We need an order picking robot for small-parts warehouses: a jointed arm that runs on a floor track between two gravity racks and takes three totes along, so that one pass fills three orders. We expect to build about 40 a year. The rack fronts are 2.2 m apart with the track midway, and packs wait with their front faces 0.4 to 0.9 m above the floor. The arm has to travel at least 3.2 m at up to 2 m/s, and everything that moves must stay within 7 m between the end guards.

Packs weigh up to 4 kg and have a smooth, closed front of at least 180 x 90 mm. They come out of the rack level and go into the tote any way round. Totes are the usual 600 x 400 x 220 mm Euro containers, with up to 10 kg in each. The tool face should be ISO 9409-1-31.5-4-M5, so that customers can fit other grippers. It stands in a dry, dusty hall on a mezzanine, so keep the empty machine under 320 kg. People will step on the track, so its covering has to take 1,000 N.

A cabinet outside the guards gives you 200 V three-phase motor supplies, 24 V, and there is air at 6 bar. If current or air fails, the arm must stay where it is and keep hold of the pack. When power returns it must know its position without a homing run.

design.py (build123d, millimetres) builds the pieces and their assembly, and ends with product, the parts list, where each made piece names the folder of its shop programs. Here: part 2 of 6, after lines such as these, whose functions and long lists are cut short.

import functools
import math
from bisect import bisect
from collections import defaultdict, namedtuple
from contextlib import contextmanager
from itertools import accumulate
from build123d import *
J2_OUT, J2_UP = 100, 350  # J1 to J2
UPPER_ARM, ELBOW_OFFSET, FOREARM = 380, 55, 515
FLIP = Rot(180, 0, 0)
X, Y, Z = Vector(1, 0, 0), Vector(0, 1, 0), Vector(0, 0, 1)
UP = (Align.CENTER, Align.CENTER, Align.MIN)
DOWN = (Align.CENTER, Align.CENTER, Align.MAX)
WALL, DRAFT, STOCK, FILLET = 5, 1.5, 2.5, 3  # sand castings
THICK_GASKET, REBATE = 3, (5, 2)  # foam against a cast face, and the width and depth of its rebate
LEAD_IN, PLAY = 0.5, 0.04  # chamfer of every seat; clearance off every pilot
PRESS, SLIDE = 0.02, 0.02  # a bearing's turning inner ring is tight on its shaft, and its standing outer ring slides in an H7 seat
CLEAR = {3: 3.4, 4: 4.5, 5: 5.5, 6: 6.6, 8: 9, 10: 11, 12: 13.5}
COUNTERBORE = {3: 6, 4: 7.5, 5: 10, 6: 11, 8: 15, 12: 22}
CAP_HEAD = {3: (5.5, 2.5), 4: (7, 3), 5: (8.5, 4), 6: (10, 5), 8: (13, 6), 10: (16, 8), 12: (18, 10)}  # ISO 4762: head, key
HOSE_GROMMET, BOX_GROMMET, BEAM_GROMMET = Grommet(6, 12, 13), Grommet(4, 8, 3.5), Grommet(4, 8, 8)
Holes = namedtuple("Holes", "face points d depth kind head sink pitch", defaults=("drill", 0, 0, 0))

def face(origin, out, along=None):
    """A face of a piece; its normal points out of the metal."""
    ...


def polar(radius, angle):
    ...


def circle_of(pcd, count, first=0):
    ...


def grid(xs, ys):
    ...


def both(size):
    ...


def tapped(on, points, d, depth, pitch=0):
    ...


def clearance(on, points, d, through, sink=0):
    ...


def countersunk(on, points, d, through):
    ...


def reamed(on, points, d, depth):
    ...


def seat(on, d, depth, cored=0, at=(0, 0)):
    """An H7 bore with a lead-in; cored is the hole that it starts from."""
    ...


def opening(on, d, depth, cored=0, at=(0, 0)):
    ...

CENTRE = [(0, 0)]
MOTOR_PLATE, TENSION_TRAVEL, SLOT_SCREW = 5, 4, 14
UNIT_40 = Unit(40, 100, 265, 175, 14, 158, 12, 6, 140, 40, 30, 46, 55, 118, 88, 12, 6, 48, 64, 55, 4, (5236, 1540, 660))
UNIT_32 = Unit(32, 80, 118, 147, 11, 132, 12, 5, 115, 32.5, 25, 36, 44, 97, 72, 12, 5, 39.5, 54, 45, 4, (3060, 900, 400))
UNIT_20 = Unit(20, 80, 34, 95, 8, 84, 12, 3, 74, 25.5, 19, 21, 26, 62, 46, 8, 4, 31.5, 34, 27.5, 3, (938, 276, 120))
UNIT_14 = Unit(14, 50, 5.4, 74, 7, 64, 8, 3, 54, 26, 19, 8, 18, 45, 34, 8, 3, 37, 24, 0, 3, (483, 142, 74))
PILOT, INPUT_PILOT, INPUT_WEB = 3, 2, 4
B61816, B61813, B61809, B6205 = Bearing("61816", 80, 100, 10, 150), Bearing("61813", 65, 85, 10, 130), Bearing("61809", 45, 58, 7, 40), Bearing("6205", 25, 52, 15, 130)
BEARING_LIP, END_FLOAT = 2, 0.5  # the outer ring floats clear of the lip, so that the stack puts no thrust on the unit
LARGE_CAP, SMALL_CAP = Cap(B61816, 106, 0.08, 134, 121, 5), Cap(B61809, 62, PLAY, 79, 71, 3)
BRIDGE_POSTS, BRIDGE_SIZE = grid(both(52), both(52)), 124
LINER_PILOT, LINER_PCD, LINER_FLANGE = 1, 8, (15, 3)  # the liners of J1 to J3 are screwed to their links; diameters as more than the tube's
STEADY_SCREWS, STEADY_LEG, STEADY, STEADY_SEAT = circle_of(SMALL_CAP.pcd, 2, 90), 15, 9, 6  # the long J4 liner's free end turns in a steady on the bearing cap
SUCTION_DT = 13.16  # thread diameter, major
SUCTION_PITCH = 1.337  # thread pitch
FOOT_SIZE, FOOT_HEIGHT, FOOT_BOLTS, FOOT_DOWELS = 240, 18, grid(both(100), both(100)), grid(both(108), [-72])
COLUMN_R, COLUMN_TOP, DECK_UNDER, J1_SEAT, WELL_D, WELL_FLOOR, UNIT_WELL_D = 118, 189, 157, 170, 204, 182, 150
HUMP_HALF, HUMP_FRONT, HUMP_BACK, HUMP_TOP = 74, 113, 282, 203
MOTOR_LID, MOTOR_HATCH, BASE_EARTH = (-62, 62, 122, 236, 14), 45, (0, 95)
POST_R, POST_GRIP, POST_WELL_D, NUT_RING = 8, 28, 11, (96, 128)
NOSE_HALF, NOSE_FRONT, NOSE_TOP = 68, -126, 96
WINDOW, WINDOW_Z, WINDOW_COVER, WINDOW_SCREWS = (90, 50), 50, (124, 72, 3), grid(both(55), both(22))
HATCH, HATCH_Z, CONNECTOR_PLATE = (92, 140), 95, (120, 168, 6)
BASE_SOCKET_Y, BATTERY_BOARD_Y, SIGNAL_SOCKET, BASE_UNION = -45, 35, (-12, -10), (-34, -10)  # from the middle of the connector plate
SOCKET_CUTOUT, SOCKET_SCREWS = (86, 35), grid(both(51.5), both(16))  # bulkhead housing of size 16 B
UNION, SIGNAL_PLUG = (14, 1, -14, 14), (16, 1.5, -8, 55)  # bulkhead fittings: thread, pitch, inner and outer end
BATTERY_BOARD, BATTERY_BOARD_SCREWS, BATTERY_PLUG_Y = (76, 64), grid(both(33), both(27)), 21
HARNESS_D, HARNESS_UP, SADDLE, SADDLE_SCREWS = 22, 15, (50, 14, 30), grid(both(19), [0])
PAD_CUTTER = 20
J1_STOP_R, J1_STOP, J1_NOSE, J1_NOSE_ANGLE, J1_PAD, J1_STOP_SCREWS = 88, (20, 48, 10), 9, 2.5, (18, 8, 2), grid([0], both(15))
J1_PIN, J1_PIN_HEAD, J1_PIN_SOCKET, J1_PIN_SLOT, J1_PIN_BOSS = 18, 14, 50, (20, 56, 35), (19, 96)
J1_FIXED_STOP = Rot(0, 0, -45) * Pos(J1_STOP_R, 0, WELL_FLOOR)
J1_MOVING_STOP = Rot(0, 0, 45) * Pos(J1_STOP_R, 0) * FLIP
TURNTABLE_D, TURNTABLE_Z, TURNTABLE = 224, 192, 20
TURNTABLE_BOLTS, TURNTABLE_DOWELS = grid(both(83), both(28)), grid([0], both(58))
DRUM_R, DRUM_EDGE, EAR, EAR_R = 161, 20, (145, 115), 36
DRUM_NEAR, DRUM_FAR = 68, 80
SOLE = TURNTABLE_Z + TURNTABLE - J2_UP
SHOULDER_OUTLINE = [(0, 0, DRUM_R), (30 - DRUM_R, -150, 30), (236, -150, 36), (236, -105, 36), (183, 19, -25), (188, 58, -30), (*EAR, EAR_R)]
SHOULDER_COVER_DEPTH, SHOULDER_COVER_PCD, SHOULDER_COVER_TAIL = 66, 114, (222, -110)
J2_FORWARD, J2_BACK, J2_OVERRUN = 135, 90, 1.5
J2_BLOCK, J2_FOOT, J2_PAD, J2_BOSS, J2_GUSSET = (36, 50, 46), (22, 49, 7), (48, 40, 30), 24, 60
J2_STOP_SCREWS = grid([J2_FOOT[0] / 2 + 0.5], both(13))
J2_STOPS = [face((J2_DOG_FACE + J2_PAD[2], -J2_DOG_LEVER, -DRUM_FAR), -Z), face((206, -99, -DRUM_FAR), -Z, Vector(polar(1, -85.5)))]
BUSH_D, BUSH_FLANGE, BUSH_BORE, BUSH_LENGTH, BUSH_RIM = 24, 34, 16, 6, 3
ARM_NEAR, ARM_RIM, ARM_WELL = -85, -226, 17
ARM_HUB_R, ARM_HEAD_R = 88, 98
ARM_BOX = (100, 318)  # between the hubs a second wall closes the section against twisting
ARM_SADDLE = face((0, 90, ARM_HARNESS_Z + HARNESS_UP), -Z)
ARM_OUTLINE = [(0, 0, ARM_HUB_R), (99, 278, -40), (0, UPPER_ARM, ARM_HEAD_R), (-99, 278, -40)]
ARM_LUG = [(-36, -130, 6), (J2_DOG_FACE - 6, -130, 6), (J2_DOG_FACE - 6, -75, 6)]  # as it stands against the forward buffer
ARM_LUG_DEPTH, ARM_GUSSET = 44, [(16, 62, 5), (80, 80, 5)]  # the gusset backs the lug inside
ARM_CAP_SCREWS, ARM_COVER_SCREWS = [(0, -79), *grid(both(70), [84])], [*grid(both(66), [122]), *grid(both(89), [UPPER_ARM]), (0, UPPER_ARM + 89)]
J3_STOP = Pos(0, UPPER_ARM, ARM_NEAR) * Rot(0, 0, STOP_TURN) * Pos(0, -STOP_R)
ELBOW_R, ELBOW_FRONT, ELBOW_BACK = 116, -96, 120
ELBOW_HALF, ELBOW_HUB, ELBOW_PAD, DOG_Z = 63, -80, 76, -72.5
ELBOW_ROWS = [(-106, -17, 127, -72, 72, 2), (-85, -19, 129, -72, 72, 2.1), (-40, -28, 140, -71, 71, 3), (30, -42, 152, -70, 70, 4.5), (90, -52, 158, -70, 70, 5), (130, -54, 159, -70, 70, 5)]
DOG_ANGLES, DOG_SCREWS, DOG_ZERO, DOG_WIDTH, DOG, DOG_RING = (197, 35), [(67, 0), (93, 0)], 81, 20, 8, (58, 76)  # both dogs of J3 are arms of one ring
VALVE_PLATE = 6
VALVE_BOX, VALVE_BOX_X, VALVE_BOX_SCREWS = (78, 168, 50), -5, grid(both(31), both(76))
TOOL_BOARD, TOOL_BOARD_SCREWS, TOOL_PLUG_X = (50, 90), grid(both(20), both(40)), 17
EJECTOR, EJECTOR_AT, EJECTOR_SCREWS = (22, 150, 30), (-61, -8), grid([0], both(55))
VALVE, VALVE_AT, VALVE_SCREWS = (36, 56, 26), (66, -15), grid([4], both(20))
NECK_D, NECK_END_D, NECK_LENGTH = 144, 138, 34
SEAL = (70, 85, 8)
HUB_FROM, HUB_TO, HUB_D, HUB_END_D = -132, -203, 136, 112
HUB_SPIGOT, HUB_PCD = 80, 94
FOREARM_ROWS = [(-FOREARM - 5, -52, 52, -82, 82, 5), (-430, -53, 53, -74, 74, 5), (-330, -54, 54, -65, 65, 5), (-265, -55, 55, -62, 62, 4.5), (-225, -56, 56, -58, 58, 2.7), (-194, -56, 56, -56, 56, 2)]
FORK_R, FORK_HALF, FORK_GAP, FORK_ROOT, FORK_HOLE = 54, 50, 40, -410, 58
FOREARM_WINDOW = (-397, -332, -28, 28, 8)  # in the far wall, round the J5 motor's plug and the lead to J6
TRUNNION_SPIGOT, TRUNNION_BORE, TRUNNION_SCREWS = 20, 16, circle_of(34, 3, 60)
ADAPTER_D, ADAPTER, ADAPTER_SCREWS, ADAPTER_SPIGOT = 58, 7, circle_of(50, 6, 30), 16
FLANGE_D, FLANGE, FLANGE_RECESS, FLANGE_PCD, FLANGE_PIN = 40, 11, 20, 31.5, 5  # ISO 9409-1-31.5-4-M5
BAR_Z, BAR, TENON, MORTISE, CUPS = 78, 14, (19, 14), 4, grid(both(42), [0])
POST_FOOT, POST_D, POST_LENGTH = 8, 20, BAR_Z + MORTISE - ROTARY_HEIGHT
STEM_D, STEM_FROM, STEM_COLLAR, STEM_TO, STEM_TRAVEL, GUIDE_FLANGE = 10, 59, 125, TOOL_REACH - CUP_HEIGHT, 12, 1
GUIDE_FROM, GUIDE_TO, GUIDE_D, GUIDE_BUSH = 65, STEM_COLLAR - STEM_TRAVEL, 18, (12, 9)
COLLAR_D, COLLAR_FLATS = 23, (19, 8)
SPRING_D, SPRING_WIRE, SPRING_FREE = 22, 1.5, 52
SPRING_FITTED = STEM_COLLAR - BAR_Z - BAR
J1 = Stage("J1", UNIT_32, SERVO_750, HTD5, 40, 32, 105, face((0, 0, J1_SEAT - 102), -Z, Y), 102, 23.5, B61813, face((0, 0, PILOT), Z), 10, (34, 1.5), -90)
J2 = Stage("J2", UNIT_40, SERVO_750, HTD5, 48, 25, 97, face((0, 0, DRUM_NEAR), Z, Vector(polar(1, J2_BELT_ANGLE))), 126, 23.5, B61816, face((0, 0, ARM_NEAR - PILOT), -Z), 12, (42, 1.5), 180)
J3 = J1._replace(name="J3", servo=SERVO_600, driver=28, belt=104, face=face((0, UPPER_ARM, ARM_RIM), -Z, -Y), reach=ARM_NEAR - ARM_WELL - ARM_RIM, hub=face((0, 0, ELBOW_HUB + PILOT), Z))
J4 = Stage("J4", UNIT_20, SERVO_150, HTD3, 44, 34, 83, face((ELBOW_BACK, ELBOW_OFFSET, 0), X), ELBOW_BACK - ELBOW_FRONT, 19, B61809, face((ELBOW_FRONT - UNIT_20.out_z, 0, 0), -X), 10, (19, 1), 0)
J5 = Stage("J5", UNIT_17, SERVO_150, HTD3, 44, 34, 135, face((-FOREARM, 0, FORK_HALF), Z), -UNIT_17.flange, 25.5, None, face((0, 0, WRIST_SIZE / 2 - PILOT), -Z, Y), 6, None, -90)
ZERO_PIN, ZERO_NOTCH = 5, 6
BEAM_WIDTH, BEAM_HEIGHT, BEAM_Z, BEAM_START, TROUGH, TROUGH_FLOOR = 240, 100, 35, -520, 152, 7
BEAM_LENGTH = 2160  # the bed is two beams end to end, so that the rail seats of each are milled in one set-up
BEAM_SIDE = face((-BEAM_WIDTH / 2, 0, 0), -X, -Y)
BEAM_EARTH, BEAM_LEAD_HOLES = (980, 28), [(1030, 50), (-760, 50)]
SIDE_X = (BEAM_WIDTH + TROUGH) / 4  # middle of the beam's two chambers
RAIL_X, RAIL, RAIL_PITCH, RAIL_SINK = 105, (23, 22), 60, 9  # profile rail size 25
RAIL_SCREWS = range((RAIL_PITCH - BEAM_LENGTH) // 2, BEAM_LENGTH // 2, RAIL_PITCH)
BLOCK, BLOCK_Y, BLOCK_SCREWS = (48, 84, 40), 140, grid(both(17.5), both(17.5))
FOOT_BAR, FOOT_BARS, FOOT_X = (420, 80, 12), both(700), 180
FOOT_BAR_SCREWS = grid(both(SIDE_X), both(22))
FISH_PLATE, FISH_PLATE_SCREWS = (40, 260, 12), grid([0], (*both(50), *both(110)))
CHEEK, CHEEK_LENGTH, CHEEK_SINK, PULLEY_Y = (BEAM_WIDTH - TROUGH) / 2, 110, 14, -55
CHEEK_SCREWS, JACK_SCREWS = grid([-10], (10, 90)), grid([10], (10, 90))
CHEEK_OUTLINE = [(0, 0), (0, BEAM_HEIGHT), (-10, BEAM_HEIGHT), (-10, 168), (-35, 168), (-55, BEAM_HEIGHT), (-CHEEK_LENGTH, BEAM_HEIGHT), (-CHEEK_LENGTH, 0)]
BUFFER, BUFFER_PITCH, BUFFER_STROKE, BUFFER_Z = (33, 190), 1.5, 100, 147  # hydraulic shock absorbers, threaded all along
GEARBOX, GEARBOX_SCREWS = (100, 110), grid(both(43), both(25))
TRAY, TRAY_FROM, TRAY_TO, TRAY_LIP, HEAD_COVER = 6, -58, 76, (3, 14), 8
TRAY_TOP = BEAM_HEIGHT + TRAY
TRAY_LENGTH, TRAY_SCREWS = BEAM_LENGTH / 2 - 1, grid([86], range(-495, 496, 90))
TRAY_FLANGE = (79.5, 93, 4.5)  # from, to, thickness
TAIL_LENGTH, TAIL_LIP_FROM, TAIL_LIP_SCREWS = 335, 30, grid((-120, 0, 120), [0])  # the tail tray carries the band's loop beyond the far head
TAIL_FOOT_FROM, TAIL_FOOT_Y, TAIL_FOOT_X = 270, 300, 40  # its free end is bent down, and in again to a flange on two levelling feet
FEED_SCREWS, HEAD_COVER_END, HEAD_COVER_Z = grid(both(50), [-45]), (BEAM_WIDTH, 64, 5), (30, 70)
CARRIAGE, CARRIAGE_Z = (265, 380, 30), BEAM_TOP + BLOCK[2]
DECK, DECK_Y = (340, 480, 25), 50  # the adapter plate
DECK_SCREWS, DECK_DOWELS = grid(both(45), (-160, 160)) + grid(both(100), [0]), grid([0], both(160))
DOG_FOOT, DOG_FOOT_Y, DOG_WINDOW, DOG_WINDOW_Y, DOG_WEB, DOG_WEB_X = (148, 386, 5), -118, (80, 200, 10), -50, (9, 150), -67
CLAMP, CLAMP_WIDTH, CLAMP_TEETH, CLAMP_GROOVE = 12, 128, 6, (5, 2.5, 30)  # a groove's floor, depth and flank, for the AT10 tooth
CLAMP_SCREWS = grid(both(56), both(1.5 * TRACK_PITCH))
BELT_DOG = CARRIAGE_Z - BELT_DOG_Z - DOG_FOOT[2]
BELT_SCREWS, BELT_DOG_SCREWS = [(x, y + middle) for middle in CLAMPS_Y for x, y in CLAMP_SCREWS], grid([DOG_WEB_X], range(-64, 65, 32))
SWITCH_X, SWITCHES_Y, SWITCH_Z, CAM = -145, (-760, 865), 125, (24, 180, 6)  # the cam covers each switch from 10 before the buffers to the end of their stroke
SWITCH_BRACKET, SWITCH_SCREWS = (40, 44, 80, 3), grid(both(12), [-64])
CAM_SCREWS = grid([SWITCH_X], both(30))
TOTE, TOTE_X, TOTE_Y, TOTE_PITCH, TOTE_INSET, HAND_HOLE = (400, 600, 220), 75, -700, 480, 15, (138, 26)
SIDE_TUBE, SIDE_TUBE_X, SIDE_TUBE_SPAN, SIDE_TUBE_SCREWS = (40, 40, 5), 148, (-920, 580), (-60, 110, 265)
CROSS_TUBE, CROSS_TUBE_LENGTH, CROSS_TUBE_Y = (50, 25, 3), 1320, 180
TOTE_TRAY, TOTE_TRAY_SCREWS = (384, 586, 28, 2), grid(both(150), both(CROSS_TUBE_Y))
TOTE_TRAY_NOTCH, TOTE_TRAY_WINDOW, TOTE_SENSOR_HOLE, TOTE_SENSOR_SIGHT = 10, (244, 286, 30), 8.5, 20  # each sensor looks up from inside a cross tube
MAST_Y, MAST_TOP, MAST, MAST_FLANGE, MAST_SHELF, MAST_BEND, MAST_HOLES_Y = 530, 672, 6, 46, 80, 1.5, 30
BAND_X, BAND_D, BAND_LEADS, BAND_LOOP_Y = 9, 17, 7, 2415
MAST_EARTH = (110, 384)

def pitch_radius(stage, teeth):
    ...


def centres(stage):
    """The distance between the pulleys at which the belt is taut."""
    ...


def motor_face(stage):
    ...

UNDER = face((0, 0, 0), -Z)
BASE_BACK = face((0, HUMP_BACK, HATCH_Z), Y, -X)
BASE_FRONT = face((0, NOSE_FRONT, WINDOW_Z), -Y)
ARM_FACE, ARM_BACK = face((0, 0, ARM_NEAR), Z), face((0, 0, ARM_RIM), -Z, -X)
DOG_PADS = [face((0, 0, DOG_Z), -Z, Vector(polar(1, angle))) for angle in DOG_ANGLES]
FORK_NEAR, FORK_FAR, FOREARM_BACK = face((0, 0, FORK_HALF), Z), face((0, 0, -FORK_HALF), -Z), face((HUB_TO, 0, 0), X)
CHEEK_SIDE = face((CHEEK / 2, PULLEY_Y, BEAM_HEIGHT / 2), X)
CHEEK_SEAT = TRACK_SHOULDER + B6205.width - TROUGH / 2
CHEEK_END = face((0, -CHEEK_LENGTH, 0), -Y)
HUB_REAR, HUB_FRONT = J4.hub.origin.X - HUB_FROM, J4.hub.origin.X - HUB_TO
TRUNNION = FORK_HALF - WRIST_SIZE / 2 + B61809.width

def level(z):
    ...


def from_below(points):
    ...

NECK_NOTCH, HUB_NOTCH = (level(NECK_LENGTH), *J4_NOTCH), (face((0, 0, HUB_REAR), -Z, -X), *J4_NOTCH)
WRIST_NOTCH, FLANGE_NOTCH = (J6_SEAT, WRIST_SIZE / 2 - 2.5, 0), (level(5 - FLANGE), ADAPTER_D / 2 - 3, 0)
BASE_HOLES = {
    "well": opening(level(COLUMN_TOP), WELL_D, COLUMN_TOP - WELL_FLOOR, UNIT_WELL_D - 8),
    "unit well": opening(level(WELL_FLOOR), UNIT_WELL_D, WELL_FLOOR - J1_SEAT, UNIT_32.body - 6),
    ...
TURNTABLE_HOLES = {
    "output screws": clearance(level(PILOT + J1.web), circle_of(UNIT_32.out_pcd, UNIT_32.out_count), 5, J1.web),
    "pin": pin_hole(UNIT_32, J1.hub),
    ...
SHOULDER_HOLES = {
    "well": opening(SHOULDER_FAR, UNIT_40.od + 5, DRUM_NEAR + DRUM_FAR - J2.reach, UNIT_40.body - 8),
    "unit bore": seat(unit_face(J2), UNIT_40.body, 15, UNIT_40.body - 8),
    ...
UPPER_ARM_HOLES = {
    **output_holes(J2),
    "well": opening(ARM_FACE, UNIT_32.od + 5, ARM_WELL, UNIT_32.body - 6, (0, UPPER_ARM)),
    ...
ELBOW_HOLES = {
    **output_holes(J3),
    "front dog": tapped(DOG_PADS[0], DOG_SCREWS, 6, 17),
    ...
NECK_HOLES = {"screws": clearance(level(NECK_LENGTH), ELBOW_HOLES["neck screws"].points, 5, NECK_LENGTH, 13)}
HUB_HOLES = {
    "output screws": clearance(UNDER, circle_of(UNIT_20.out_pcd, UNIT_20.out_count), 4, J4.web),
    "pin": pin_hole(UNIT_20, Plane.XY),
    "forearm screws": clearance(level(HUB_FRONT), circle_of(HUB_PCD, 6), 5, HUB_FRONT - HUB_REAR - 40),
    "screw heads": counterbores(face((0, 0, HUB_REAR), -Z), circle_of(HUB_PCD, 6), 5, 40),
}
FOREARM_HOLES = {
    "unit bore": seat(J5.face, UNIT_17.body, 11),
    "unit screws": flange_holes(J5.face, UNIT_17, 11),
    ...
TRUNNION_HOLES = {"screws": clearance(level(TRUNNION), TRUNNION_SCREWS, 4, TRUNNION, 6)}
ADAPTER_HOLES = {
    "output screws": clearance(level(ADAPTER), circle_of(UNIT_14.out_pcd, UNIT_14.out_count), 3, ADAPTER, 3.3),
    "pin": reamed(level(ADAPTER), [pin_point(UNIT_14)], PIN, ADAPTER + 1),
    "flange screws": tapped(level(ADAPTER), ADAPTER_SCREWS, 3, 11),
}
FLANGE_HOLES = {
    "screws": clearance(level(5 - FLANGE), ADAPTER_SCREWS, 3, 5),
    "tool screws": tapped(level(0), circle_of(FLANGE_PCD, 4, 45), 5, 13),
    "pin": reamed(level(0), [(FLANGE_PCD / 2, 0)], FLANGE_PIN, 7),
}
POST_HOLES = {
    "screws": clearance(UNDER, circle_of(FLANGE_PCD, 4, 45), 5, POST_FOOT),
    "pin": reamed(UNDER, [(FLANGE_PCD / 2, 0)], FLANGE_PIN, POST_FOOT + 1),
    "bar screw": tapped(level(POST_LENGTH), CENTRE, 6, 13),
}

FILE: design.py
CONNECTOR_PLATE_HOLES = {
    "socket screws": tapped(level(CONNECTOR_PLATE[2]), [(x, y + BASE_SOCKET_Y) for x, y in SOCKET_SCREWS], 4, CONNECTOR_PLATE[2] + 2),
    "signal socket": tapped(level(CONNECTOR_PLATE[2]), [SIGNAL_SOCKET], SIGNAL_PLUG[0], CONNECTOR_PLATE[2] + 3, SIGNAL_PLUG[1]),
    "air union": tapped(level(CONNECTOR_PLATE[2]), [BASE_UNION], UNION[0], CONNECTOR_PLATE[2] + 2, UNION[1]),
    "standoffs": tapped(level(CONNECTOR_PLATE[2]), [(x, y + BATTERY_BOARD_Y) for x, y in BATTERY_BOARD_SCREWS], 3, CONNECTOR_PLATE[2] + 2),
}
VALVE_PLATE_HOLES = {name: tapped(level(VALVE_PLATE), [(x + at[0], y + at[1]) for x, y in points], 3, VALVE_PLATE + 2) for name, at, points in (
    ("box", (VALVE_BOX_X, 0), VALVE_BOX_SCREWS), ("standoffs", (VALVE_BOX_X, 0), TOOL_BOARD_SCREWS), ("ejector", EJECTOR_AT, EJECTOR_SCREWS), ("valve", VALVE_AT, VALVE_SCREWS))}
SWITCH_FACES = [face((-BEAM_WIDTH / 2, y, SWITCH_Z - BEAM_Z), -X, -Y) for y in SWITCHES_Y]
HEAD_SCREWS = [(x + side, z) for side in both(SIDE_X) for x, z in CHEEK_SCREWS]
BEAM_HOLES = {
    "drains": Holes(UNDER, grid(both(66), range(-1000, 1001, 400)), CLEAR[6], 8),  # they also hold it down while its seats are milled
    "rails": tapped(level(BEAM_HEIGHT), grid(both(RAIL_X), RAIL_SCREWS), 6, 14),
    "trays": tapped(level(BEAM_HEIGHT), [(x, y + middle) for middle in both(BEAM_LENGTH / 4) for x, y in TRAY_SCREWS], 5, 14),
    "feet": tapped(UNDER, [(x, y + middle) for middle in FOOT_BARS for x, y in FOOT_BAR_SCREWS], 8, 23),
    "fish plates": tapped(UNDER, [(x, y - math.copysign(BEAM_LENGTH / 2, y)) for x in both(SIDE_X) for _, y in FISH_PLATE_SCREWS], 8, 23),
    "near head": tapped(face((0, -BEAM_LENGTH / 2, 0), -Y), HEAD_SCREWS, 8, 22),
    "far head": tapped(face((0, BEAM_LENGTH / 2, 0), Y, -X), HEAD_SCREWS, 8, 22),
    "near switch": tapped(SWITCH_FACES[0], SWITCH_SCREWS, 5, 10),
    "far switch": tapped(SWITCH_FACES[1], SWITCH_SCREWS, 5, 10),
    "earth": tapped(BEAM_SIDE, [BEAM_EARTH], 5, 10),
    "lead holes": Holes(BEAM_SIDE, BEAM_LEAD_HOLES, BEAM_GROMMET.hole, 10),
}
FOOT_BAR_HOLES = {"feet": tapped(level(FOOT_BAR[2]), grid(both(FOOT_X), [0]), 12, 16)}
TRAY_HOLES = {"screws": countersunk(level(TRAY_FLANGE[2]), TRAY_SCREWS, 5, TRAY_FLANGE[2])}
TAIL_FEET = grid([BAND_X + x for x in both(TAIL_FOOT_X)], [TAIL_FOOT_Y])
TAIL_EDGES = [face((x, TAIL_LENGTH / 2, TRAY_TOP - HEAD_COVER / 2), out, along) for x, out, along in ((TRAY_FROM + TRAY_LIP[0], -X, -Y), (TRAY_TO - TRAY_LIP[0], X, Y))]
TAIL_TRAY_HOLES = {
    "feet": tapped(level(0), TAIL_FEET, 12, HEAD_COVER + 4),
    "left lip": tapped(TAIL_EDGES[0], TAIL_LIP_SCREWS, 4, 9),
    "right lip": tapped(TAIL_EDGES[1], TAIL_LIP_SCREWS, 4, 9),
}
CHEEK_HOLES = {
    "bearing seat": seat(CHEEK_SIDE, B6205.od + SLIDE, CHEEK_SEAT),
    "shoulder": opening(CHEEK_SIDE.offset(-CHEEK_SEAT), B6205.od - 5, CHEEK - 2 * CHEEK_SEAT + 0.5),
    "second seat": seat(face((-CHEEK / 2, PULLEY_Y, BEAM_HEIGHT / 2), -X), B6205.od + SLIDE, CHEEK_SEAT),  # so that one cheek serves left and right
    "gearbox screws": tapped(CHEEK_SIDE, GEARBOX_SCREWS, 6, 12),
    "beam screws": clearance(CHEEK_END, CHEEK_SCREWS, 8, CHEEK_LENGTH, CHEEK_SINK),
    "jack screws": clearance(CHEEK_END, JACK_SCREWS, 8, CHEEK_LENGTH - 16, CHEEK_SINK),
    "jack threads": tapped(face((0, 0, 0), Y), from_below(JACK_SCREWS), 8, 19),
    "cover screws": tapped(CHEEK_END, grid([0], HEAD_COVER_Z), 5, 11),
    "buffer": tapped(face((0, CHEEK_OUTLINE[2][0], BUFFER_Z), Y), CENTRE, BUFFER[0], 40, BUFFER_PITCH),
}
CARRIAGE_HOLES = {
    "block screws": clearance(level(CARRIAGE[2]), [(x + u, y + v) for x, y in grid(both(RAIL_X), both(BLOCK_Y)) for u, v in BLOCK_SCREWS], 6, CARRIAGE[2], 12),
    "dog screws": clearance(level(CARRIAGE[2]), BELT_DOG_SCREWS, 5, CARRIAGE[2], 10),
    "adapter screws": tapped(level(CARRIAGE[2]), DECK_SCREWS, 8, 18),
    "dowels": reamed(level(CARRIAGE[2]), DECK_DOWELS, 8, 10),
}
DECK_HOLES = {
    "screws": clearance(level(DECK[2]), DECK_SCREWS, 8, DECK[2], 10),
    "dowels": reamed(level(DECK[2]), DECK_DOWELS, 8, DECK[2] + 1),
    "base bolts": tapped(level(DECK[2]), FOOT_BOLTS, 12, DECK[2] + 4),
    "base dowels": reamed(level(DECK[2]), FOOT_DOWELS, 8, 10),
    "tube screws": tapped(level(DECK[2]), grid(both(SIDE_TUBE_X), SIDE_TUBE_SCREWS), 8, 18),
    "cam screws": clearance(level(DECK[2]), CAM_SCREWS, 5, DECK[2], 10),
}
BELT_DOG_HOLES = {"screws": clearance(level(BELT_DOG), BELT_DOG_SCREWS, 5, BELT_DOG)}
BELT_PLATE_HOLES = {"dog screws": tapped(level(DOG_FOOT[2]), BELT_DOG_SCREWS, 5, 7)}
BELT_CLAMP_HOLES = {"screws": tapped(level(CLAMP), CLAMP_SCREWS, 4, CLAMP + 1.5)}
MAST_THREADS = {"earth": tapped(Plane.XZ, [MAST_EARTH], 5, MAST + 2)}
CAM_HOLES = {"screws": tapped(level(CAM[2]), [(0, y) for _, y in CAM_SCREWS], 5, 8)}
SWITCH_BRACKET_HOLES = {"switch": tapped(face((0, 0, -SWITCH_X - BEAM_WIDTH / 2), Y), CENTRE, 12, 5, 1)}
SIDE_BOLTS = grid([0], (TOTE_Y - CROSS_TUBE_Y, TOTE_Y + CROSS_TUBE_Y, MAST_Y + MAST_HOLES_Y))
SIDE_TUBE_HOLES = {
    "driver holes": Holes(level(SIDE_TUBE[1]), grid([0], SIDE_TUBE_SCREWS), 16, 7),
    "adapter screws": clearance(UNDER, from_below(grid([0], SIDE_TUBE_SCREWS)), 8, SIDE_TUBE[2]),
    "socket holes": Holes(UNDER, from_below(SIDE_BOLTS), 16, 7),
    "bolts": clearance(level(SIDE_TUBE[1]), SIDE_BOLTS, 6, SIDE_TUBE[2]),
}
CROSS_BOLTS = [(x - TOTE_X, 0) for x in both(SIDE_TUBE_X)]
TOTE_ROW = grid((-TOTE_PITCH, 0, TOTE_PITCH), [0])
TRAY_BOLTS = [(middle + x, 0) for middle, _ in TOTE_ROW for x, y in TOTE_TRAY_SCREWS if y > 0]
CROSS_TUBE_HOLES = {
    "driver holes": Holes(level(CROSS_TUBE[1]), CROSS_BOLTS, 12, 5),
    "bolts": clearance(UNDER, CROSS_BOLTS, 6, CROSS_TUBE[2]),
    "tray bolts": clearance(level(CROSS_TUBE[1]), TRAY_BOLTS, 5, CROSS_TUBE[2]),
    "socket holes": Holes(UNDER, TRAY_BOLTS, 14, 5),
    "sensors": Holes(UNDER, TOTE_ROW, TOTE_SENSOR_HOLE, 5),
    "sight holes": Holes(level(CROSS_TUBE[1]), TOTE_ROW, TOTE_SENSOR_SIGHT, 5),
}


def motor_plate_holes(servo):
    return {"motor screws": tapped(level(MOTOR_PLATE), circle_of(servo.pcd, 4, 45), servo.screw, MOTOR_PLATE + 2)}


def pulley_shaft_holes(stage):
    return {"screws": clearance(UNDER, circle_of(stage.unit.in_pcd, 6, 30), stage.unit.in_screw, INPUT_WEB)}


def bearing_cap_holes(cap):
    top = cap.bearing.width + BEARING_LIP
    holes = {"screws": clearance(level(top), circle_of(cap.pcd, 3), cap.screw, top)}
    if cap is LARGE_CAP:
        holes["cover screws"] = tapped(level(top), circle_of(SHOULDER_COVER_PCD, 3, 60), 4, top + 2)
    else:
        holes["steady screws"] = tapped(level(top), STEADY_SCREWS, 3, top + 1)
    return holes


# ================================================================ features
def edge_list(points):
    """Corners (r, z) of a turned section; a third number is that corner's chamfer."""
    out = []
    for before, (r, z, *cut), after in zip(points[-1:] + points[:-1], points, points[1:] + points[:1]):
        if not cut:
            out.append((r, z))
            continue
        for other in (before, after):
            share = cut[0] / math.dist((r, z), other[:2])
            out.append((r + (other[0] - r) * share, z + (other[1] - z) * share))
    return out


def half_section(points):
    with BuildSketch(Plane.XZ) as sketch:
        with BuildLine():
            Polyline(*edge_list(points), close=True)
        make_face()
    return sketch.sketch


def drilled_size(holes):
    """Diameter and full depth of the drill."""
    if holes.kind == "tap":
        return round((holes.d - holes.pitch) * 20) / 20, holes.depth + 2 * holes.pitch
    return (holes.d - 0.2, holes.depth + 1) if holes.kind == "ream" else (holes.d, holes.depth)


def hole_form(holes):
    r, (drill, deep) = holes.d / 2, drilled_size(holes)
    point = [(drill / 2, -deep), (0, -deep - drill / 2 * math.tan(math.radians(20)))]
    if holes.kind == "seat":
        side = [(r + LEAD_IN, 0), (r, -LEAD_IN), (r, -deep), (0, -deep)]
    elif holes.kind in ("open", "spot"):
        side = [(r, 0), (r, -deep), (0, -deep)]
    elif holes.kind == "sunk":
        side = [(holes.head / 2, 0), (r, r - holes.head / 2), *point]
    elif holes.kind in ("tap", "ream"):
        side = [(r, 0), (r, -holes.depth), (drill / 2, -holes.depth), *point]
    else:
        side = [(holes.head / 2, 0), (holes.head / 2, -holes.sink), (r, -holes.sink), *point] if holes.sink else [(r, 0), *point]
    with BuildPart() as form:
        revolve(half_section([(0, 0), *side]), Axis.Z)
    return form.part


def machine(table):
    """Cuts a table of holes into the part being built."""
    for holes in table.values():
        form = hole_form(holes)
        with Locations(*[holes.face.location * Pos(x, y) for x, y in holes.points]):
            add(form, mode=Mode.SUBTRACT)


def outline(circles, inset=0, on=Plane.XY):
    """Arcs (x, y, radius) joined by tangents, anticlockwise; a negative radius is hollow."""
    rounds = [(Vector(x, y), r - inset) for x, y, r in circles]
    with BuildSketch(on) as sketch:
        if len(rounds) == 1:
            with Locations(rounds[0][0]):
                Circle(rounds[0][1])
        else:
            tangents = []
            for (a, ra), (b, rb) in zip(rounds, rounds[1:] + rounds[:1]):
                normal = (b - a).normalized().rotate(Axis.Z, -math.degrees(math.acos((ra - rb) / (b - a).length)))
                tangents.append((a + normal * ra, b + normal * rb))
            with BuildLine():
                for (start, end), (onward, _) in zip(tangents, tangents[1:] + tangents[:1]):
                    Line(start, end)
                    TangentArc(end, onward, tangent=end - start)
            make_face()
    return sketch.sketch


def oblong(x0, x1, y0, y1, r):
    return [(x0 + r, y0 + r, r), (x1 - r, y0 + r, r), (x1 - r, y1 - r, r), (x0 + r, y1 - r, r)]

def boss(circles, height, edge=0, inset=0, on=Plane.XY, draft=DRAFT):
    """An outline raised with draft, its top edge rounded."""
    with BuildPart() as raised:
        extrude(outline(circles, inset), height, taper=draft)
        if edge:
            fillet(raised.faces().sort_by(Axis.Z)[-1].edges(), edge)
    return on.location * raised.part


def drum(circles, above, below, edge=0, inset=0):
    """An outline raised to both sides of the parting."""
    with BuildPart() as whole:
        add(boss(circles, above, edge, inset))
        add(boss([(x, -y, r) for x, y, r in circles[::-1]], below, edge, inset, UNDER))
    return whole.part


def blend(shape, mode=Mode.ADD):
    """Joins a shape to the casting or core being built, with a fillet where they meet."""
    add(shape, mode=mode)
    fillet(edges(Select.NEW), FILLET)


def rib(on, point, r, height, outward=0):
    """A drafted post that rises to a face, with its machining stock; outward draws it into the wall as a rib."""
    foot, spot = r + height * math.tan(math.radians(DRAFT)), Vector(point)
    circles = [(spot.X, spot.Y, foot)] + ([((spot + outward).X, (spot + outward).Y, foot)] if outward else [])
    return boss(circles, height + STOCK, on=on.offset(-height))


def drive_posts(stage, to_deck, to_floor, r=7):
    """The ribs that carry a bearing bridge and a motor plate."""
    posts = [rib(stage.face, point, 7, to_deck, Vector(point) * 0.6) for point in BRIDGE_POSTS]
    return posts + [rib(motor_face(stage), (x, y), r, to_floor, Vector(0, y * 0.6) if y else 0) for x, y in stage.servo.slots]


def motor_window(stage):
    with BuildSketch(motor_face(stage)) as window:
        RectangleRounded(stage.servo.frame + 2 + TENSION_TRAVEL, stage.servo.frame + 2, 5.5)
    return window.sketch


def between(x=both(900), y=both(900), z=both(900)):
    return Solid.make_box(x[1] - x[0], y[1] - y[0], z[1] - z[0], Plane((x[0], y[0], z[0])))


def screw_posts(on, points, foot, top, d=4, within=None):
    """Posts inside a cover, counterbored down to 4 above their foot."""
    spots = [on.location * Pos(x, y, foot) for x, y in points]
    posts = [Solid.make_cylinder(COUNTERBORE[d] / 2 + 2.5, top - foot - 1, Plane(spot)) for spot in spots]
    add([post & within for post in posts] if within else posts)
    with Locations(*spots):
        Cylinder(CLEAR[d] / 2, top - foot, align=UP, mode=Mode.SUBTRACT)
        with Locations((0, 0, 4)):
            Cylinder(COUNTERBORE[d] / 2 + 0.5, top - foot + 20, align=UP, mode=Mode.SUBTRACT)


def section(x, y0, y1, z0, z1, n):
    """The outline across X. n: 2 an ellipse, 5 nearly square. Both halves lean in from the parting by the draft."""
    y, half, edges = (y0 + y1) / 2, (y1 - y0) / 2, []
    for high in (z1, z0):
        lean = math.tan(math.radians(DRAFT + 0.5)) * abs(high)
        turns = [k * math.pi / 400 for k in range(401)]
        rise = [abs(math.sin(t)) ** (2 / n) if 0 < k < 400 else 0 for k, t in enumerate(turns)]
        fine = [(x, y + (half - lean * r) * math.copysign(abs(math.cos(t)) ** (2 / n), math.cos(t)), high * r) for t, r in zip(turns, rise)]
        run = [0, *accumulate(math.dist(a, b) for a, b in zip(fine, fine[1:]))]
        spots = [(bisect(run, s := run[-1] * k / 12) - 1, s) for k in range(1, 12)]
        points = [Vector(fine[0]), *(Vector(fine[i]) + (Vector(fine[i + 1]) - Vector(fine[i])) * ((s - run[i]) / (run[i + 1] - run[i])) for i, s in spots), Vector(fine[-1])]
        ways = [Vector(0, -lean, way * high).normalized() * (run[-1] / 12) for way in (1, -1)]
        edges.append(Edge.make_spline(points, ways, parameters=list(range(13)), scale=False))
    return Wire(edges)


def even(rows, count=20):
    """Rows at even steps, on curves that pass through the given ones and never overshoot them."""
    steps = [math.hypot(b[0] - a[0], max(abs(v - u) for u, v in zip(a[1:5], b[1:5]))) for a, b in zip(rows, rows[1:])]
    rates = [[(v - u) / h for u, v in zip(a, b)] for a, b, h in zip(rows, rows[1:], steps)]
    slopes = [rates[0], *([2 * p * q / (p + q) if p * q > 0 else 0 for p, q in zip(a, b)] for a, b in zip(rates, rates[1:])), rates[-1]]
    out = []
    for i in range(count):
        s, k = i * sum(steps) / (count - 1), 0
        while k < len(steps) - 1 and s > steps[k]:
            s, k = s - steps[k], k + 1
        t, h = s / steps[k], steps[k]
        out.append([(1 + 2 * t) * (1 - t) ** 2 * a + t * (1 - t) ** 2 * h * p + t * t * (3 - 2 * t) * b + t * t * (t - 1) * h * q for a, b, p, q in zip(rows[k], rows[k + 1], slopes[k], slopes[k + 1])])
    return out


def lofted(rows, wall=0, edge=0):
    """A smooth body along X, or with wall the room inside it; edge closes and rounds its far end."""
    def inside(row, x, by):
        return x, row[1] + by, row[2] - by, row[3] + by, row[4] - by, row[5]

    rows = [inside(row, row[0], wall) for row in rows]
    if edge:
        last, r = rows.pop(), edge - wall
        rows += [inside(last, last[0] - edge + polar(r, turn)[1], r - polar(r, turn)[0]) for turn in range(0, 81, 10)]
        rows[0] = inside(rows[0], rows[0][0] - bool(wall), 0)
    return Solid.make_loft([section(*row) for row in even(rows)])


def bent(path, thickness, on, wide=1):
    """The section of a bent sheet: path is its outer face, and the metal lies to the left; wide is the inner radius in thicknesses."""
    points = [Vector(p) for p in path]
    lefts = [(b - a).normalized().rotate(Axis.Z, 90) * thickness for a, b in zip(points, points[1:])]
    inner = [p + (a + b if a != b else a) for p, a, b in zip(points, lefts[:1] + lefts, lefts + lefts[-1:])]
    with BuildSketch(on) as sketch:
        with BuildLine():
            FilletPolyline(*points, radius=(wide + 1) * thickness)
            Line(points[-1], inner[-1])
            FilletPolyline(*inner[::-1], radius=wide * thickness)
            Line(inner[0], points[0])
        make_face()
    return sketch.sketch


def pierce(on, points, d, depth):
    with Locations(*[on.location * Pos(x, y) for x, y in points]):
        Cylinder(d / 2, 2 * depth, mode=Mode.SUBTRACT)


# ================================================================ castings
@functools.cache
def base_skin():
    """The motor's hump runs on behind the connector face, and the nose before its window, as prints of the core."""
    parting = level(-STOCK)
    with BuildPart() as skin:
        add(boss([(0, 0, COLUMN_R)], COLUMN_TOP + STOCK, 5, on=parting))
        blend(boss(oblong(*both(FOOT_SIZE / 2), *both(FOOT_SIZE / 2), 20), FOOT_HEIGHT + STOCK, on=parting))
        blend(boss(oblong(-HUMP_HALF, HUMP_HALF, 0, 200, 16), DECK_UNDER + 7 + STOCK, 8, on=parting))
        blend(boss(oblong(-50, 50, 60, 140, 16), COLUMN_TOP - 6 + STOCK, 5, on=parting))
        blend(boss(oblong(*both(NOSE_HALF), NOSE_FRONT - 40, 0, 16), NOSE_TOP + STOCK, 8, on=parting))
        add(boss(oblong(-HUMP_HALF, HUMP_HALF, HUMP_FRONT, HUMP_BACK + 40, 20), HUMP_TOP + 2 * STOCK, 10, on=parting))
        for d, floor in ((WELL_D, WELL_FLOOR), (UNIT_WELL_D, J1_SEAT)):
            add(boss([(0, 0, d / 2 - STOCK)], COLUMN_TOP - floor - STOCK, 3, on=face((0, 0, COLUMN_TOP), -Z)), mode=Mode.SUBTRACT)
    return skin.part


def hatch(size):
    return oblong(*both(size[0] / 2), *both(size[1] / 2), 10)


def motor_hatch():
    """The J1 motor lifts out through the top of the hump, its pulley passing through the motor plate."""
    with BuildSketch(face((0, centres(J1), HUMP_TOP), Z, Y)) as window:
        RectangleRounded(J1.servo.frame + 2 + TENSION_TRAVEL, J1.servo.frame + 2, 5.5)
    return window.sketch


@functools.cache
def base_room():
    parting = level(-STOCK)
    with BuildPart() as room:
        add(boss([(0, 0, COLUMN_R)], DECK_UNDER + STOCK, 5, WALL + 1, parting))
        blend(boss(oblong(-HUMP_HALF, HUMP_HALF, 0, 200, 16), DECK_UNDER + STOCK, 5, WALL + 1, parting))
        blend(boss(oblong(-HUMP_HALF, HUMP_HALF, HUMP_FRONT, HUMP_BACK, 16), HUMP_TOP - WALL - 1 + STOCK, 5, WALL + 1, parting))
        blend(boss(oblong(*both(NOSE_HALF), NOSE_FRONT, 0, 16), NOSE_TOP - WALL - 1 + STOCK, 5, WALL + 1, parting))
        blend(drive_posts(J1, 95, 140, POST_R), Mode.SUBTRACT)
        add(boss([(x, 0, J1_PIN_BOSS[0]) for x in (0, 25)], J1_PIN_BOSS[1], 5, on=Plane(J1_FIXED_STOP * FLIP)), mode=Mode.SUBTRACT)
        add(boss([(0, 0, UNIT_32.body / 2 - STOCK)], 30, on=level(DECK_UNDER - 1)))
        for size, on in ((HATCH, BASE_BACK), (WINDOW, BASE_FRONT)):
            extrude(outline(hatch(size), on=on), -14)
            extrude(outline(hatch(size), -REBATE[0], on), -REBATE[1])
    return room.part


def base_pads():
    """The cutter's passes over the posts that carry the bridge and the motor plate."""
    return [(J1.face, [[(x * 0.9, y * 0.9), (x * 1.3, y * 1.3)] for x, y in BRIDGE_POSTS]),
            (motor_face(J1), [[(x, y * 0.8), (x, y * 1.08 + (not y))] for x, y in J1.servo.slots])]


def stop_seat(at, play=0):
    """The outline of a J1 stop's foot, and of its pocket."""
    with BuildSketch(Plane(at)) as foot:
        SlotOverall(J1_STOP[1] - play, J1_STOP[0] - play, rotation=90)
    return foot.sketch


def pin_slot():
    with BuildSketch(Plane(J1_FIXED_STOP)) as slot:
        SlotOverall(J1_PIN_SLOT[1], J1_PIN_SLOT[0], rotation=90)
    return slot.sketch


def make_base():
    with BuildPart() as base:
        add(base_skin())
        add(between(y=(NOSE_FRONT, HUMP_BACK), z=(0, HUMP_TOP)), mode=Mode.INTERSECT)
        add(base_room(), mode=Mode.SUBTRACT)
        extrude(motor_hatch(), -MOTOR_HATCH, mode=Mode.SUBTRACT)
        for on, passes in base_pads():
            for ends in passes:
                extrude(outline([(x, y, PAD_CUTTER / 2) for x, y in ends], on=on), STOCK + 1, mode=Mode.SUBTRACT)
        extrude(pin_slot(), -J1_PIN_SLOT[2], mode=Mode.SUBTRACT)
        machine(BASE_HOLES)
    return base.part


@functools.cache
def shoulder_skin():
    with BuildPart() as skin:
        add(drum(SHOULDER_OUTLINE, DRUM_NEAR + STOCK, DRUM_FAR + STOCK, DRUM_EDGE))
        add(drum(oblong(*both(400), SOLE - STOCK - 2, 400, 10), 100, 100), mode=Mode.INTERSECT)
        add(boss([(0, 0, UNIT_40.od / 2)], SHOULDER_HOLES["well"].depth, 3, on=level(-DRUM_FAR - STOCK)), mode=Mode.SUBTRACT)
    return skin.part


@functools.cache
def shoulder_room():
    with BuildPart() as room:
        add(drum(SHOULDER_OUTLINE, DRUM_NEAR - 8, DRUM_FAR - 6, 12, WALL))
        add(drum(oblong(*both(400), SOLE + 6, 400, 10), 100, 100), mode=Mode.INTERSECT)
        blend(boss([(0, 0, UNIT_40.od / 2 + 9)], SHOULDER_HOLES["well"].depth + 14, 4, on=level(-DRUM_FAR)), Mode.SUBTRACT)
        front, rear = J2_STOPS
        add(boss(oblong(-45, J2_BLOCK[0] + 2, *both(J2_BLOCK[1] / 2 + 4), 10), J2_BOSS, 3, on=Plane(front.location * FLIP)), mode=Mode.SUBTRACT)
        add(boss(oblong(-6, J2_BLOCK[0] + 20, *both(J2_BLOCK[1] / 2 + 5), 10), J2_BOSS, 3, on=Plane(rear.location * FLIP)), mode=Mode.SUBTRACT)
        add(boss([(x, 0, 4.5) for x in (-75, 50)], J2_GUSSET, 2, on=Plane(rear.location * FLIP)), mode=Mode.SUBTRACT)  # ties the rear boss to the sole and the roof
        for x in both(TURNTABLE_BOLTS[-1][0]):  # two sills take the bolts
            add(drum(oblong(J2_OUT + x - 12, J2_OUT + x + 12, SOLE - 10, SOLE + 17, 6), DRUM_NEAR, DRUM_FAR), mode=Mode.SUBTRACT)
    return room.part


def j2_key(on, play=0):
    """The outline of a J2 stop's key, and of its pocket."""
    with BuildSketch(on) as key:
        with Locations((J2_STOP_SCREWS[0][0], 0)):
            SlotOverall(J2_FOOT[1] - play, J2_FOOT[0] - play, rotation=90)
    return key.sketch


def make_shoulder():
    with BuildPart() as shoulder:
        add(shoulder_skin())
        add(between(y=(SOLE, J2_UP), z=(-DRUM_FAR, DRUM_NEAR)), mode=Mode.INTERSECT)
        add(shoulder_room(), mode=Mode.SUBTRACT)
        extrude(motor_window(J2), -22, mode=Mode.SUBTRACT)
        for on in J2_STOPS:
            extrude(j2_key(on), -J2_FOOT[2] - 0.5, mode=Mode.SUBTRACT)
        machine(SHOULDER_HOLES)
    return shoulder.part


ARM_PARTING, ARM_DEPTH, ARM_FLOOR = level(ARM_RIM - STOCK), ARM_NEAR - ARM_RIM + STOCK, face((0, 0, ARM_NEAR), -Z, -X)
ARM_RIBS = ARM_NEAR - ARM_RIM - 2


def arm_lug():
    return [(*tuple(Vector(x, y).rotate(Axis.Z, -J2_FORWARD - J2_OVERRUN))[:2], r) for x, y, r in ARM_LUG]


@functools.cache
def upper_arm_skin():
    with BuildPart() as skin:
        add(boss(ARM_OUTLINE, ARM_DEPTH + STOCK, 12, on=ARM_PARTING))
        add(boss(arm_lug(), ARM_LUG_DEPTH + STOCK, on=level(ARM_NEAR - ARM_LUG_DEPTH)))
        add(boss([(0, UPPER_ARM, UNIT_32.od / 2)], UPPER_ARM_HOLES["well"].depth, 3, on=ARM_FLOOR.offset(-STOCK)), mode=Mode.SUBTRACT)
    return skin.part


@functools.cache
def upper_arm_room():
    with BuildPart() as room:
        add(boss(ARM_OUTLINE, ARM_DEPTH - WALL, 8, WALL, ARM_PARTING))
        blend(boss([(0, 0, 68)], PILOT + J2.web + STOCK, 4, on=ARM_FLOOR), Mode.SUBTRACT)
        add(boss([(0, UPPER_ARM, ARM_HEAD_R - 2)], UPPER_ARM_HOLES["well"].depth + 12, on=ARM_FLOOR), mode=Mode.SUBTRACT)
        blend(boss([(0, -50, 8), (0, 7.5, 8)], 11, 3, on=Plane(J3_STOP * FLIP)), Mode.SUBTRACT)
        blend([boss([(x, ARM_SADDLE.origin.Y, 6.5)], ARM_NEAR - ARM_SADDLE.origin.Z, on=ARM_FLOOR) for x, _ in SADDLE_SCREWS], Mode.SUBTRACT)
        add(drive_posts(J3, J3.reach - 7, ARM_RIBS), mode=Mode.SUBTRACT)
        add(boss(ARM_GUSSET, ARM_LUG_DEPTH - WALL, 2, on=ARM_FLOOR), mode=Mode.SUBTRACT)
        add([rib(ARM_BACK, (x, y), 7, ARM_RIBS, Vector(x, 0 if x else y).normalized() * 10) for x, y in ARM_CAP_SCREWS + ARM_COVER_SCREWS], mode=Mode.SUBTRACT)
        add(boss([(0, UPPER_ARM, UNIT_32.body / 2 - STOCK)], 32, on=level(ARM_NEAR - 33)))
        add(boss(oblong(*both(2 * ARM_HEAD_R), *ARM_BOX, 10), STOCK + WALL, FILLET, on=ARM_PARTING), mode=Mode.SUBTRACT)
    return room.part


def make_upper_arm():
    with BuildPart() as arm:
        add(upper_arm_skin())
        add(between(z=(ARM_RIM, ARM_NEAR)), mode=Mode.INTERSECT)
        add(upper_arm_room(), mode=Mode.SUBTRACT)
        extrude(motor_window(J3), -WALL - 1, mode=Mode.SUBTRACT)
        machine(UPPER_ARM_HOLES)
    return arm.part


def dog_pad():
    return [(x, 0, DOG_WIDTH / 2 + 2) for x in (50, DOG_SCREWS[1][0])]


@functools.cache
def elbow_skin():
    with BuildPart() as skin:
        add(lofted(ELBOW_ROWS))
        add(drum([(0, 0, ELBOW_R)], ELBOW_HALF, ELBOW_HALF, 18))
        add(drum([(0, 0, 64)], ELBOW_PAD + STOCK, 10, 2))
        add(boss([(0, 0, 57)], STOCK - ELBOW_HUB, on=UNDER))
        add([boss(dog_pad(), 22 + STOCK, on=pad.offset(-22)) for pad in DOG_PADS])
        add(drum(oblong(ELBOW_FRONT - STOCK - 2, ELBOW_BACK + STOCK + 2, *both(300), 10), 100, 100), mode=Mode.INTERSECT)
    return skin.part


@functools.cache
def elbow_room():
    with BuildPart() as room:
        add(lofted(ELBOW_ROWS, WALL))
        add(drum([(0, 0, ELBOW_R)], ELBOW_HALF - WALL, ELBOW_HALF - WALL, 13, WALL))
        add(boss([(0, 0, 48)], -J3.hub.origin.Z - J3.web - STOCK, 3, on=UNDER))
        add(between(z=(J3.hub.origin.Z + J3.web + STOCK, ELBOW_PAD)), mode=Mode.INTERSECT)
        add(boss([(*polar(r, DOG_ANGLES[1]), 9) for r, _ in DOG_SCREWS], 14, FILLET, on=level(DOG_Z)), mode=Mode.SUBTRACT)
        add(drum(oblong(ELBOW_FRONT + 12, ELBOW_BACK - 9, *both(300), 10), 100, 100), mode=Mode.INTERSECT)
    return room.part


def make_elbow():
    with BuildPart() as elbow:
        add(elbow_skin())
        add(between(x=(ELBOW_FRONT, ELBOW_BACK), z=(ELBOW_HUB, ELBOW_PAD)), mode=Mode.INTERSECT)
        with BuildSketch(level(DOG_Z)):
            Circle(ELBOW_R)
            Circle(56, mode=Mode.SUBTRACT)
        extrude(amount=ELBOW_HUB - DOG_Z, mode=Mode.SUBTRACT)
        add(elbow_room(), mode=Mode.SUBTRACT)
        extrude(motor_window(J4), -12, mode=Mode.SUBTRACT)
        machine(ELBOW_HOLES)
    return elbow.part


@functools.cache
def forearm_skin():
    with BuildPart() as skin:
        add(lofted(FOREARM_ROWS))
        add(drum([(-FOREARM, 0, FORK_R)], 70, 70))
        add(drum(oblong(-700, HUB_TO + STOCK + 1.5, *both(200), 10), FORK_HALF + STOCK, FORK_HALF + STOCK), mode=Mode.INTERSECT)
    return skin.part


def fork_gap():
    return drum(oblong(-FOREARM - 85, FORK_ROOT, *both(80), 10), FORK_GAP, FORK_GAP, 6)


@functools.cache
def forearm_room():
    with BuildPart() as room:
        add(lofted(FOREARM_ROWS, WALL))
        add(drum(oblong(FORK_ROOT + WALL, HUB_TO - 16, *both(200), 10), FORK_GAP + 1, FORK_GAP + 1), mode=Mode.INTERSECT)
        add(fork_gap())
        with Locations(face((FORK_ROOT, 0, 0), X)):
            Cylinder(FORK_HOLE / 2, 30)
        with Locations(FOREARM_BACK):
            Cylinder(FOREARM_HOLES["hub bore"].head / 2, 44)
    return room.part


def forearm_window():
    return outline(oblong(*FOREARM_WINDOW), on=FORK_FAR)


def make_forearm():
    with BuildPart() as forearm:
        add(forearm_skin())
        add(between(x=(-700, HUB_TO), z=both(FORK_HALF)), mode=Mode.INTERSECT)
        add(forearm_room(), mode=Mode.SUBTRACT)
        extrude(motor_window(J5), -11, mode=Mode.SUBTRACT)
        extrude(forearm_window(), -11, mode=Mode.SUBTRACT)
        machine(FOREARM_HOLES)
    return forearm.part


# ================================================================ turned pieces
def turned(profile, holes=None):
    with BuildPart() as piece:
        revolve(half_section(profile), Axis.Z)
        machine(holes or {})
    return piece.part


C = LEAD_IN
TURNTABLE_PROFILE = [((J1.liner[0] + LINER_PILOT) / 2, PILOT), (UNIT_32.out_d / 2, PILOT), (UNIT_32.out_d / 2, 0, C), (TURNTABLE_D / 2, 0, 1), (TURNTABLE_D / 2, TURNTABLE, 3), (44, TURNTABLE, C), (44, PILOT + J1.web), ((J1.liner[0] + LINER_PILOT) / 2, PILOT + J1.web, C)]
NECK_PROFILE = [(UNIT_20.od / 2, 0, C), (NECK_D / 2, 0, 1), (NECK_D / 2, 14), (NECK_END_D / 2, NECK_LENGTH, 1), (SEAL[1] / 2, NECK_LENGTH, C), (SEAL[1] / 2, NECK_LENGTH - SEAL[2]), (39, NECK_LENGTH - SEAL[2]), (39, 20), (UNIT_20.od / 2, 20)]
HUB_PROFILE = [(J4.liner[0] / 2 + 0.05, 0), (UNIT_20.out_d / 2, 0), (UNIT_20.out_d / 2, -PILOT, C), (SEAL[0] / 2, -PILOT, 1), (SEAL[0] / 2, HUB_REAR), (HUB_D / 2, HUB_REAR, 1), (HUB_D / 2, HUB_REAR + 10), (HUB_END_D / 2, HUB_FRONT),
               ((HUB_SPIGOT - PLAY) / 2, HUB_FRONT), ((HUB_SPIGOT - PLAY) / 2, HUB_FRONT + 4, C), (37, HUB_FRONT + 4), (37, HUB_REAR + 16), (28, HUB_REAR + 6), (28, J4.web), (J4.liner[0] / 2 + 0.05, J4.web, C)]
TRUNNION_PROFILE = [(TRUNNION_BORE / 2, -PILOT, C), ((TRUNNION_SPIGOT - PLAY) / 2, -PILOT, C), ((TRUNNION_SPIGOT - PLAY) / 2, 0), (24.5, 0), (24.5, TRUNNION - B61809.width), ((B61809.bore + PRESS) / 2, TRUNNION - B61809.width), ((B61809.bore + PRESS) / 2, TRUNNION, C), (TRUNNION_BORE / 2, TRUNNION, 2)]
ADAPTER_PROFILE = [(0, 0), (UNIT_14.out_d / 2, 0), (UNIT_14.out_d / 2, -PILOT, C), (ADAPTER_D / 2, -PILOT, C), (ADAPTER_D / 2, ADAPTER, C), ((ADAPTER_SPIGOT - PLAY) / 2, ADAPTER), ((ADAPTER_SPIGOT - PLAY) / 2, ADAPTER + PILOT, C), (0, ADAPTER + PILOT)]
FLANGE_PROFILE = [(ADAPTER_SPIGOT / 2, -FLANGE, C), (ADAPTER_D / 2, -FLANGE, C), (ADAPTER_D / 2, 5 - FLANGE, C), ((FLANGE_D - PLAY) / 2, 5 - FLANGE), ((FLANGE_D - PLAY) / 2, 0, C), (FLANGE_RECESS / 2, 0, C), (FLANGE_RECESS / 2, -6), (ADAPTER_SPIGOT / 2, -6)]
POST_PROFILE = [(0, -4), ((FLANGE_RECESS - PLAY) / 2, -4, C), ((FLANGE_RECESS - PLAY) / 2, 0), (FLANGE_D / 2 + 2, 0, C), (FLANGE_D / 2 + 2, POST_FOOT, C), (POST_D / 2, POST_FOOT), (POST_D / 2, POST_LENGTH, C), (0, POST_LENGTH)]
BUSH_PROFILE = [(BUSH_BORE / 2, -BUSH_LENGTH), (BUSH_D / 2 + 0.03, -BUSH_LENGTH, C), (BUSH_D / 2 + 0.03, 0), (BUSH_FLANGE / 2, 0), (BUSH_FLANGE / 2, BUSH_RIM, C), (BUSH_BORE / 2, BUSH_RIM, 1)]
PIN_SEAT, PIN_END = -J1_PIN_SLOT[2], 1 - J1_PIN_SLOT[2] - J1_PIN_SOCKET
J1_PIN_PROFILE = [(0, PIN_END), ((J1_PIN - PLAY) / 2, PIN_END, 1), ((J1_PIN - PLAY) / 2, PIN_SEAT), (J1_PIN / 2 + 0.75, PIN_SEAT), (J1_PIN / 2 + 0.75, PIN_SEAT + 2), (J1_PIN / 2, PIN_SEAT + 5),
                  (J1_PIN / 2, -10), (J1_PIN_HEAD / 2, 0), (J1_PIN_HEAD / 2, J1_NOSE, C), (0, J1_NOSE)]
GUIDE_PROFILE = [(GUIDE_BUSH[0] / 2, GUIDE_FROM + GUIDE_FLANGE, C), (GUIDE_D / 2 + 2, GUIDE_FROM + GUIDE_FLANGE, C), (GUIDE_D / 2 + 2, BAR_Z), (GUIDE_D / 2 + 0.02, BAR_Z), (GUIDE_D / 2 + 0.02, BAR_Z + BAR - 1),
                 (GUIDE_D / 2 - 0.25, BAR_Z + BAR), (GUIDE_D / 2 - 0.25, GUIDE_TO - GUIDE_FLANGE, C), (GUIDE_BUSH[0] / 2, GUIDE_TO - GUIDE_FLANGE, C)]
STEM_PROFILE = [(0, STEM_FROM), (STEM_D / 2 - 0.03, STEM_FROM, C), (STEM_D / 2 - 0.03, STEM_COLLAR), (COLLAR_D / 2, STEM_COLLAR), (COLLAR_D / 2, STEM_TO, C), (0, STEM_TO)]
STEM_GROOVE = (8, GUIDE_FROM - 1.05, GUIDE_FROM)  # for a DIN 6799 clip
STEM_HOLES = {"cup": tapped(level(STEM_TO), CENTRE, SUCTION_DT, 12, SUCTION_PITCH), "fitting": tapped(face((0, 0, STEM_FROM), -Z), CENTRE, 5, 6),  # G1/4 and M5 ports
              "front air way": Holes(level(STEM_TO), CENTRE, 5, 49), "rear air way": Holes(face((0, 0, STEM_FROM), -Z), CENTRE, 4, 36)}


def zero_notch(on, root, angle):
    with BuildSketch(on) as notch:
        with PolarLocations(root + ZERO_NOTCH, 1, angle):
            SlotOverall(2 * ZERO_NOTCH, ZERO_PIN)
    return notch.sketch


def notched(profile, holes, notch):
    with BuildPart() as piece:
        revolve(half_section(profile), Axis.Z)
        extrude(zero_notch(*notch), -ZERO_NOTCH, mode=Mode.SUBTRACT)
        machine(holes)
    return piece.part


def make_turntable():
    with BuildPart() as table:
        revolve(half_section(TURNTABLE_PROFILE), Axis.Z)
        extrude(stop_seat(J1_MOVING_STOP), -J1_STOP[2], mode=Mode.SUBTRACT)
        machine(TURNTABLE_HOLES)
    return table.part


def make_neck_ring():
    return notched(NECK_PROFILE, NECK_HOLES, NECK_NOTCH)


def make_forearm_hub():
    return notched(HUB_PROFILE, HUB_HOLES, HUB_NOTCH)


def make_trunnion():
    return turned(TRUNNION_PROFILE, TRUNNION_HOLES)


def make_flange_adapter():
    return turned(ADAPTER_PROFILE, ADAPTER_HOLES)


def make_tool_flange():
    return notched(FLANGE_PROFILE, FLANGE_HOLES, FLANGE_NOTCH)


def tenon(on, play=0):
    """The oblong end of the post, which centres and clocks the cup bar."""
    with BuildSketch(on) as end:
        SlotOverall(TENON[0] - play, TENON[1] - play)
    return end.sketch


TENON_HEIGHT = MORTISE + 0.5


def make_gripper_post():
    with BuildPart() as post:
        revolve(half_section(POST_PROFILE), Axis.Z)
        split(bisect_by=level(POST_LENGTH - TENON_HEIGHT), keep=Keep.BOTTOM)
        extrude(tenon(level(POST_LENGTH), PLAY), -TENON_HEIGHT)
        chamfer(post.faces().sort_by(Axis.Z)[-1].edges(), LEAD_IN)
        machine(POST_HOLES)
    return post.part


def make_lifting_bush():
    return turned(BUSH_PROFILE)


def make_j1_stop_pin():
    return turned(J1_PIN_PROFILE)


def key_top(servo):
    return servo.shaft / 2 + 0.4 * servo.key


def make_guide_sleeve():
    return turned(GUIDE_PROFILE)


def make_cup_stem():
    with BuildPart() as stem:
        revolve(half_section(STEM_PROFILE), Axis.Z)
        d, low, high = STEM_GROOVE
        revolve(half_section([(d / 2, low), (STEM_D, low), (STEM_D, high), (d / 2, high)]), Axis.Z, mode=Mode.SUBTRACT)
        across, deep = COLLAR_FLATS
        with Locations(*[(x, 0, STEM_TO) for x in both(across / 2 + 2)]):
            Box(4, COLLAR_D, deep, align=DOWN, mode=Mode.SUBTRACT)
        machine(STEM_HOLES)
    return stem.part


def tube(d, wall, length):
    return turned([(d / 2 - wall, 0), (d / 2, 0), (d / 2, length), (d / 2 - wall, length)])


def make_cup_spring():
    return tube(SPRING_D, SPRING_WIRE, SPRING_FITTED)


def bearing_cap_profile(cap):
    r, wide, spigot = (cap.bearing.od + SLIDE) / 2, cap.bearing.width, (cap.spigot - cap.play) / 2
    return [(r, -PILOT, C), (spigot, -PILOT, C), (spigot, 0), (cap.od / 2, 0), (cap.od / 2, wide + BEARING_LIP, C), (r - 2, wide + BEARING_LIP), (r - 2, wide + END_FLOAT), (r, wide + END_FLOAT)]


def make_large_bearing_cap():
    return turned(bearing_cap_profile(LARGE_CAP), bearing_cap_holes(LARGE_CAP))


def make_small_bearing_cap():
    return turned(bearing_cap_profile(SMALL_CAP), bearing_cap_holes(SMALL_CAP))


def tip_radius(stage, teeth):
    return pitch_radius(stage, teeth) - stage.profile.land


def tooth_length(stage):
    return stage.profile.face - stage.profile.relief

def shaft_top(stage):
    return stage.reach - stage.unit.in_z + stage.level + tooth_length(stage) / 2


def cup_radius(unit):
    return (unit.in_pcd + CAP_HEAD[unit.in_screw][0] + 1) / 2


def pulley_shaft_profile(stage):
    """A cup on the unit's input end: its screws lie inside, its far end carries the bearing and the teeth."""
    unit, top, tip = stage.unit, shaft_top(stage), tip_radius(stage, stage.driven)
    cup, root, collar = cup_radius(unit), top - stage.profile.face, stage.reach - unit.in_z
    if stage.bearing:
        stem, journal = unit.in_d / 2 + 3, (stage.bearing.bore + PRESS) / 2
        outside = [(stem, -INPUT_PILOT, C), (stem, collar - 14), (journal + 2, collar - 8), (journal + 2, collar), (journal, collar), (journal, root, C)]
    else:
        outside = [(tip + 2, -INPUT_PILOT, C), (tip + 2, root)]
    return [(unit.bore / 2, 0), (unit.in_d / 2, 0), (unit.in_d / 2, -INPUT_PILOT, C), *outside, (tip, root), (tip, top), (cup, top, C), (cup, INPUT_WEB), (unit.bore / 2, INPUT_WEB)]


def groove_arcs(stage, teeth):
    """Tip, root and tip of the groove on +X; the flanks are their tangents."""
    form, r = stage.profile, tip_radius(stage, teeth)
    x = math.sqrt((r - form.tip) ** 2 - (form.span / 2) ** 2)
    return [(x, -form.span / 2, form.tip), (r - form.depth + form.root, 0, -form.root), (x, form.span / 2, form.tip)]
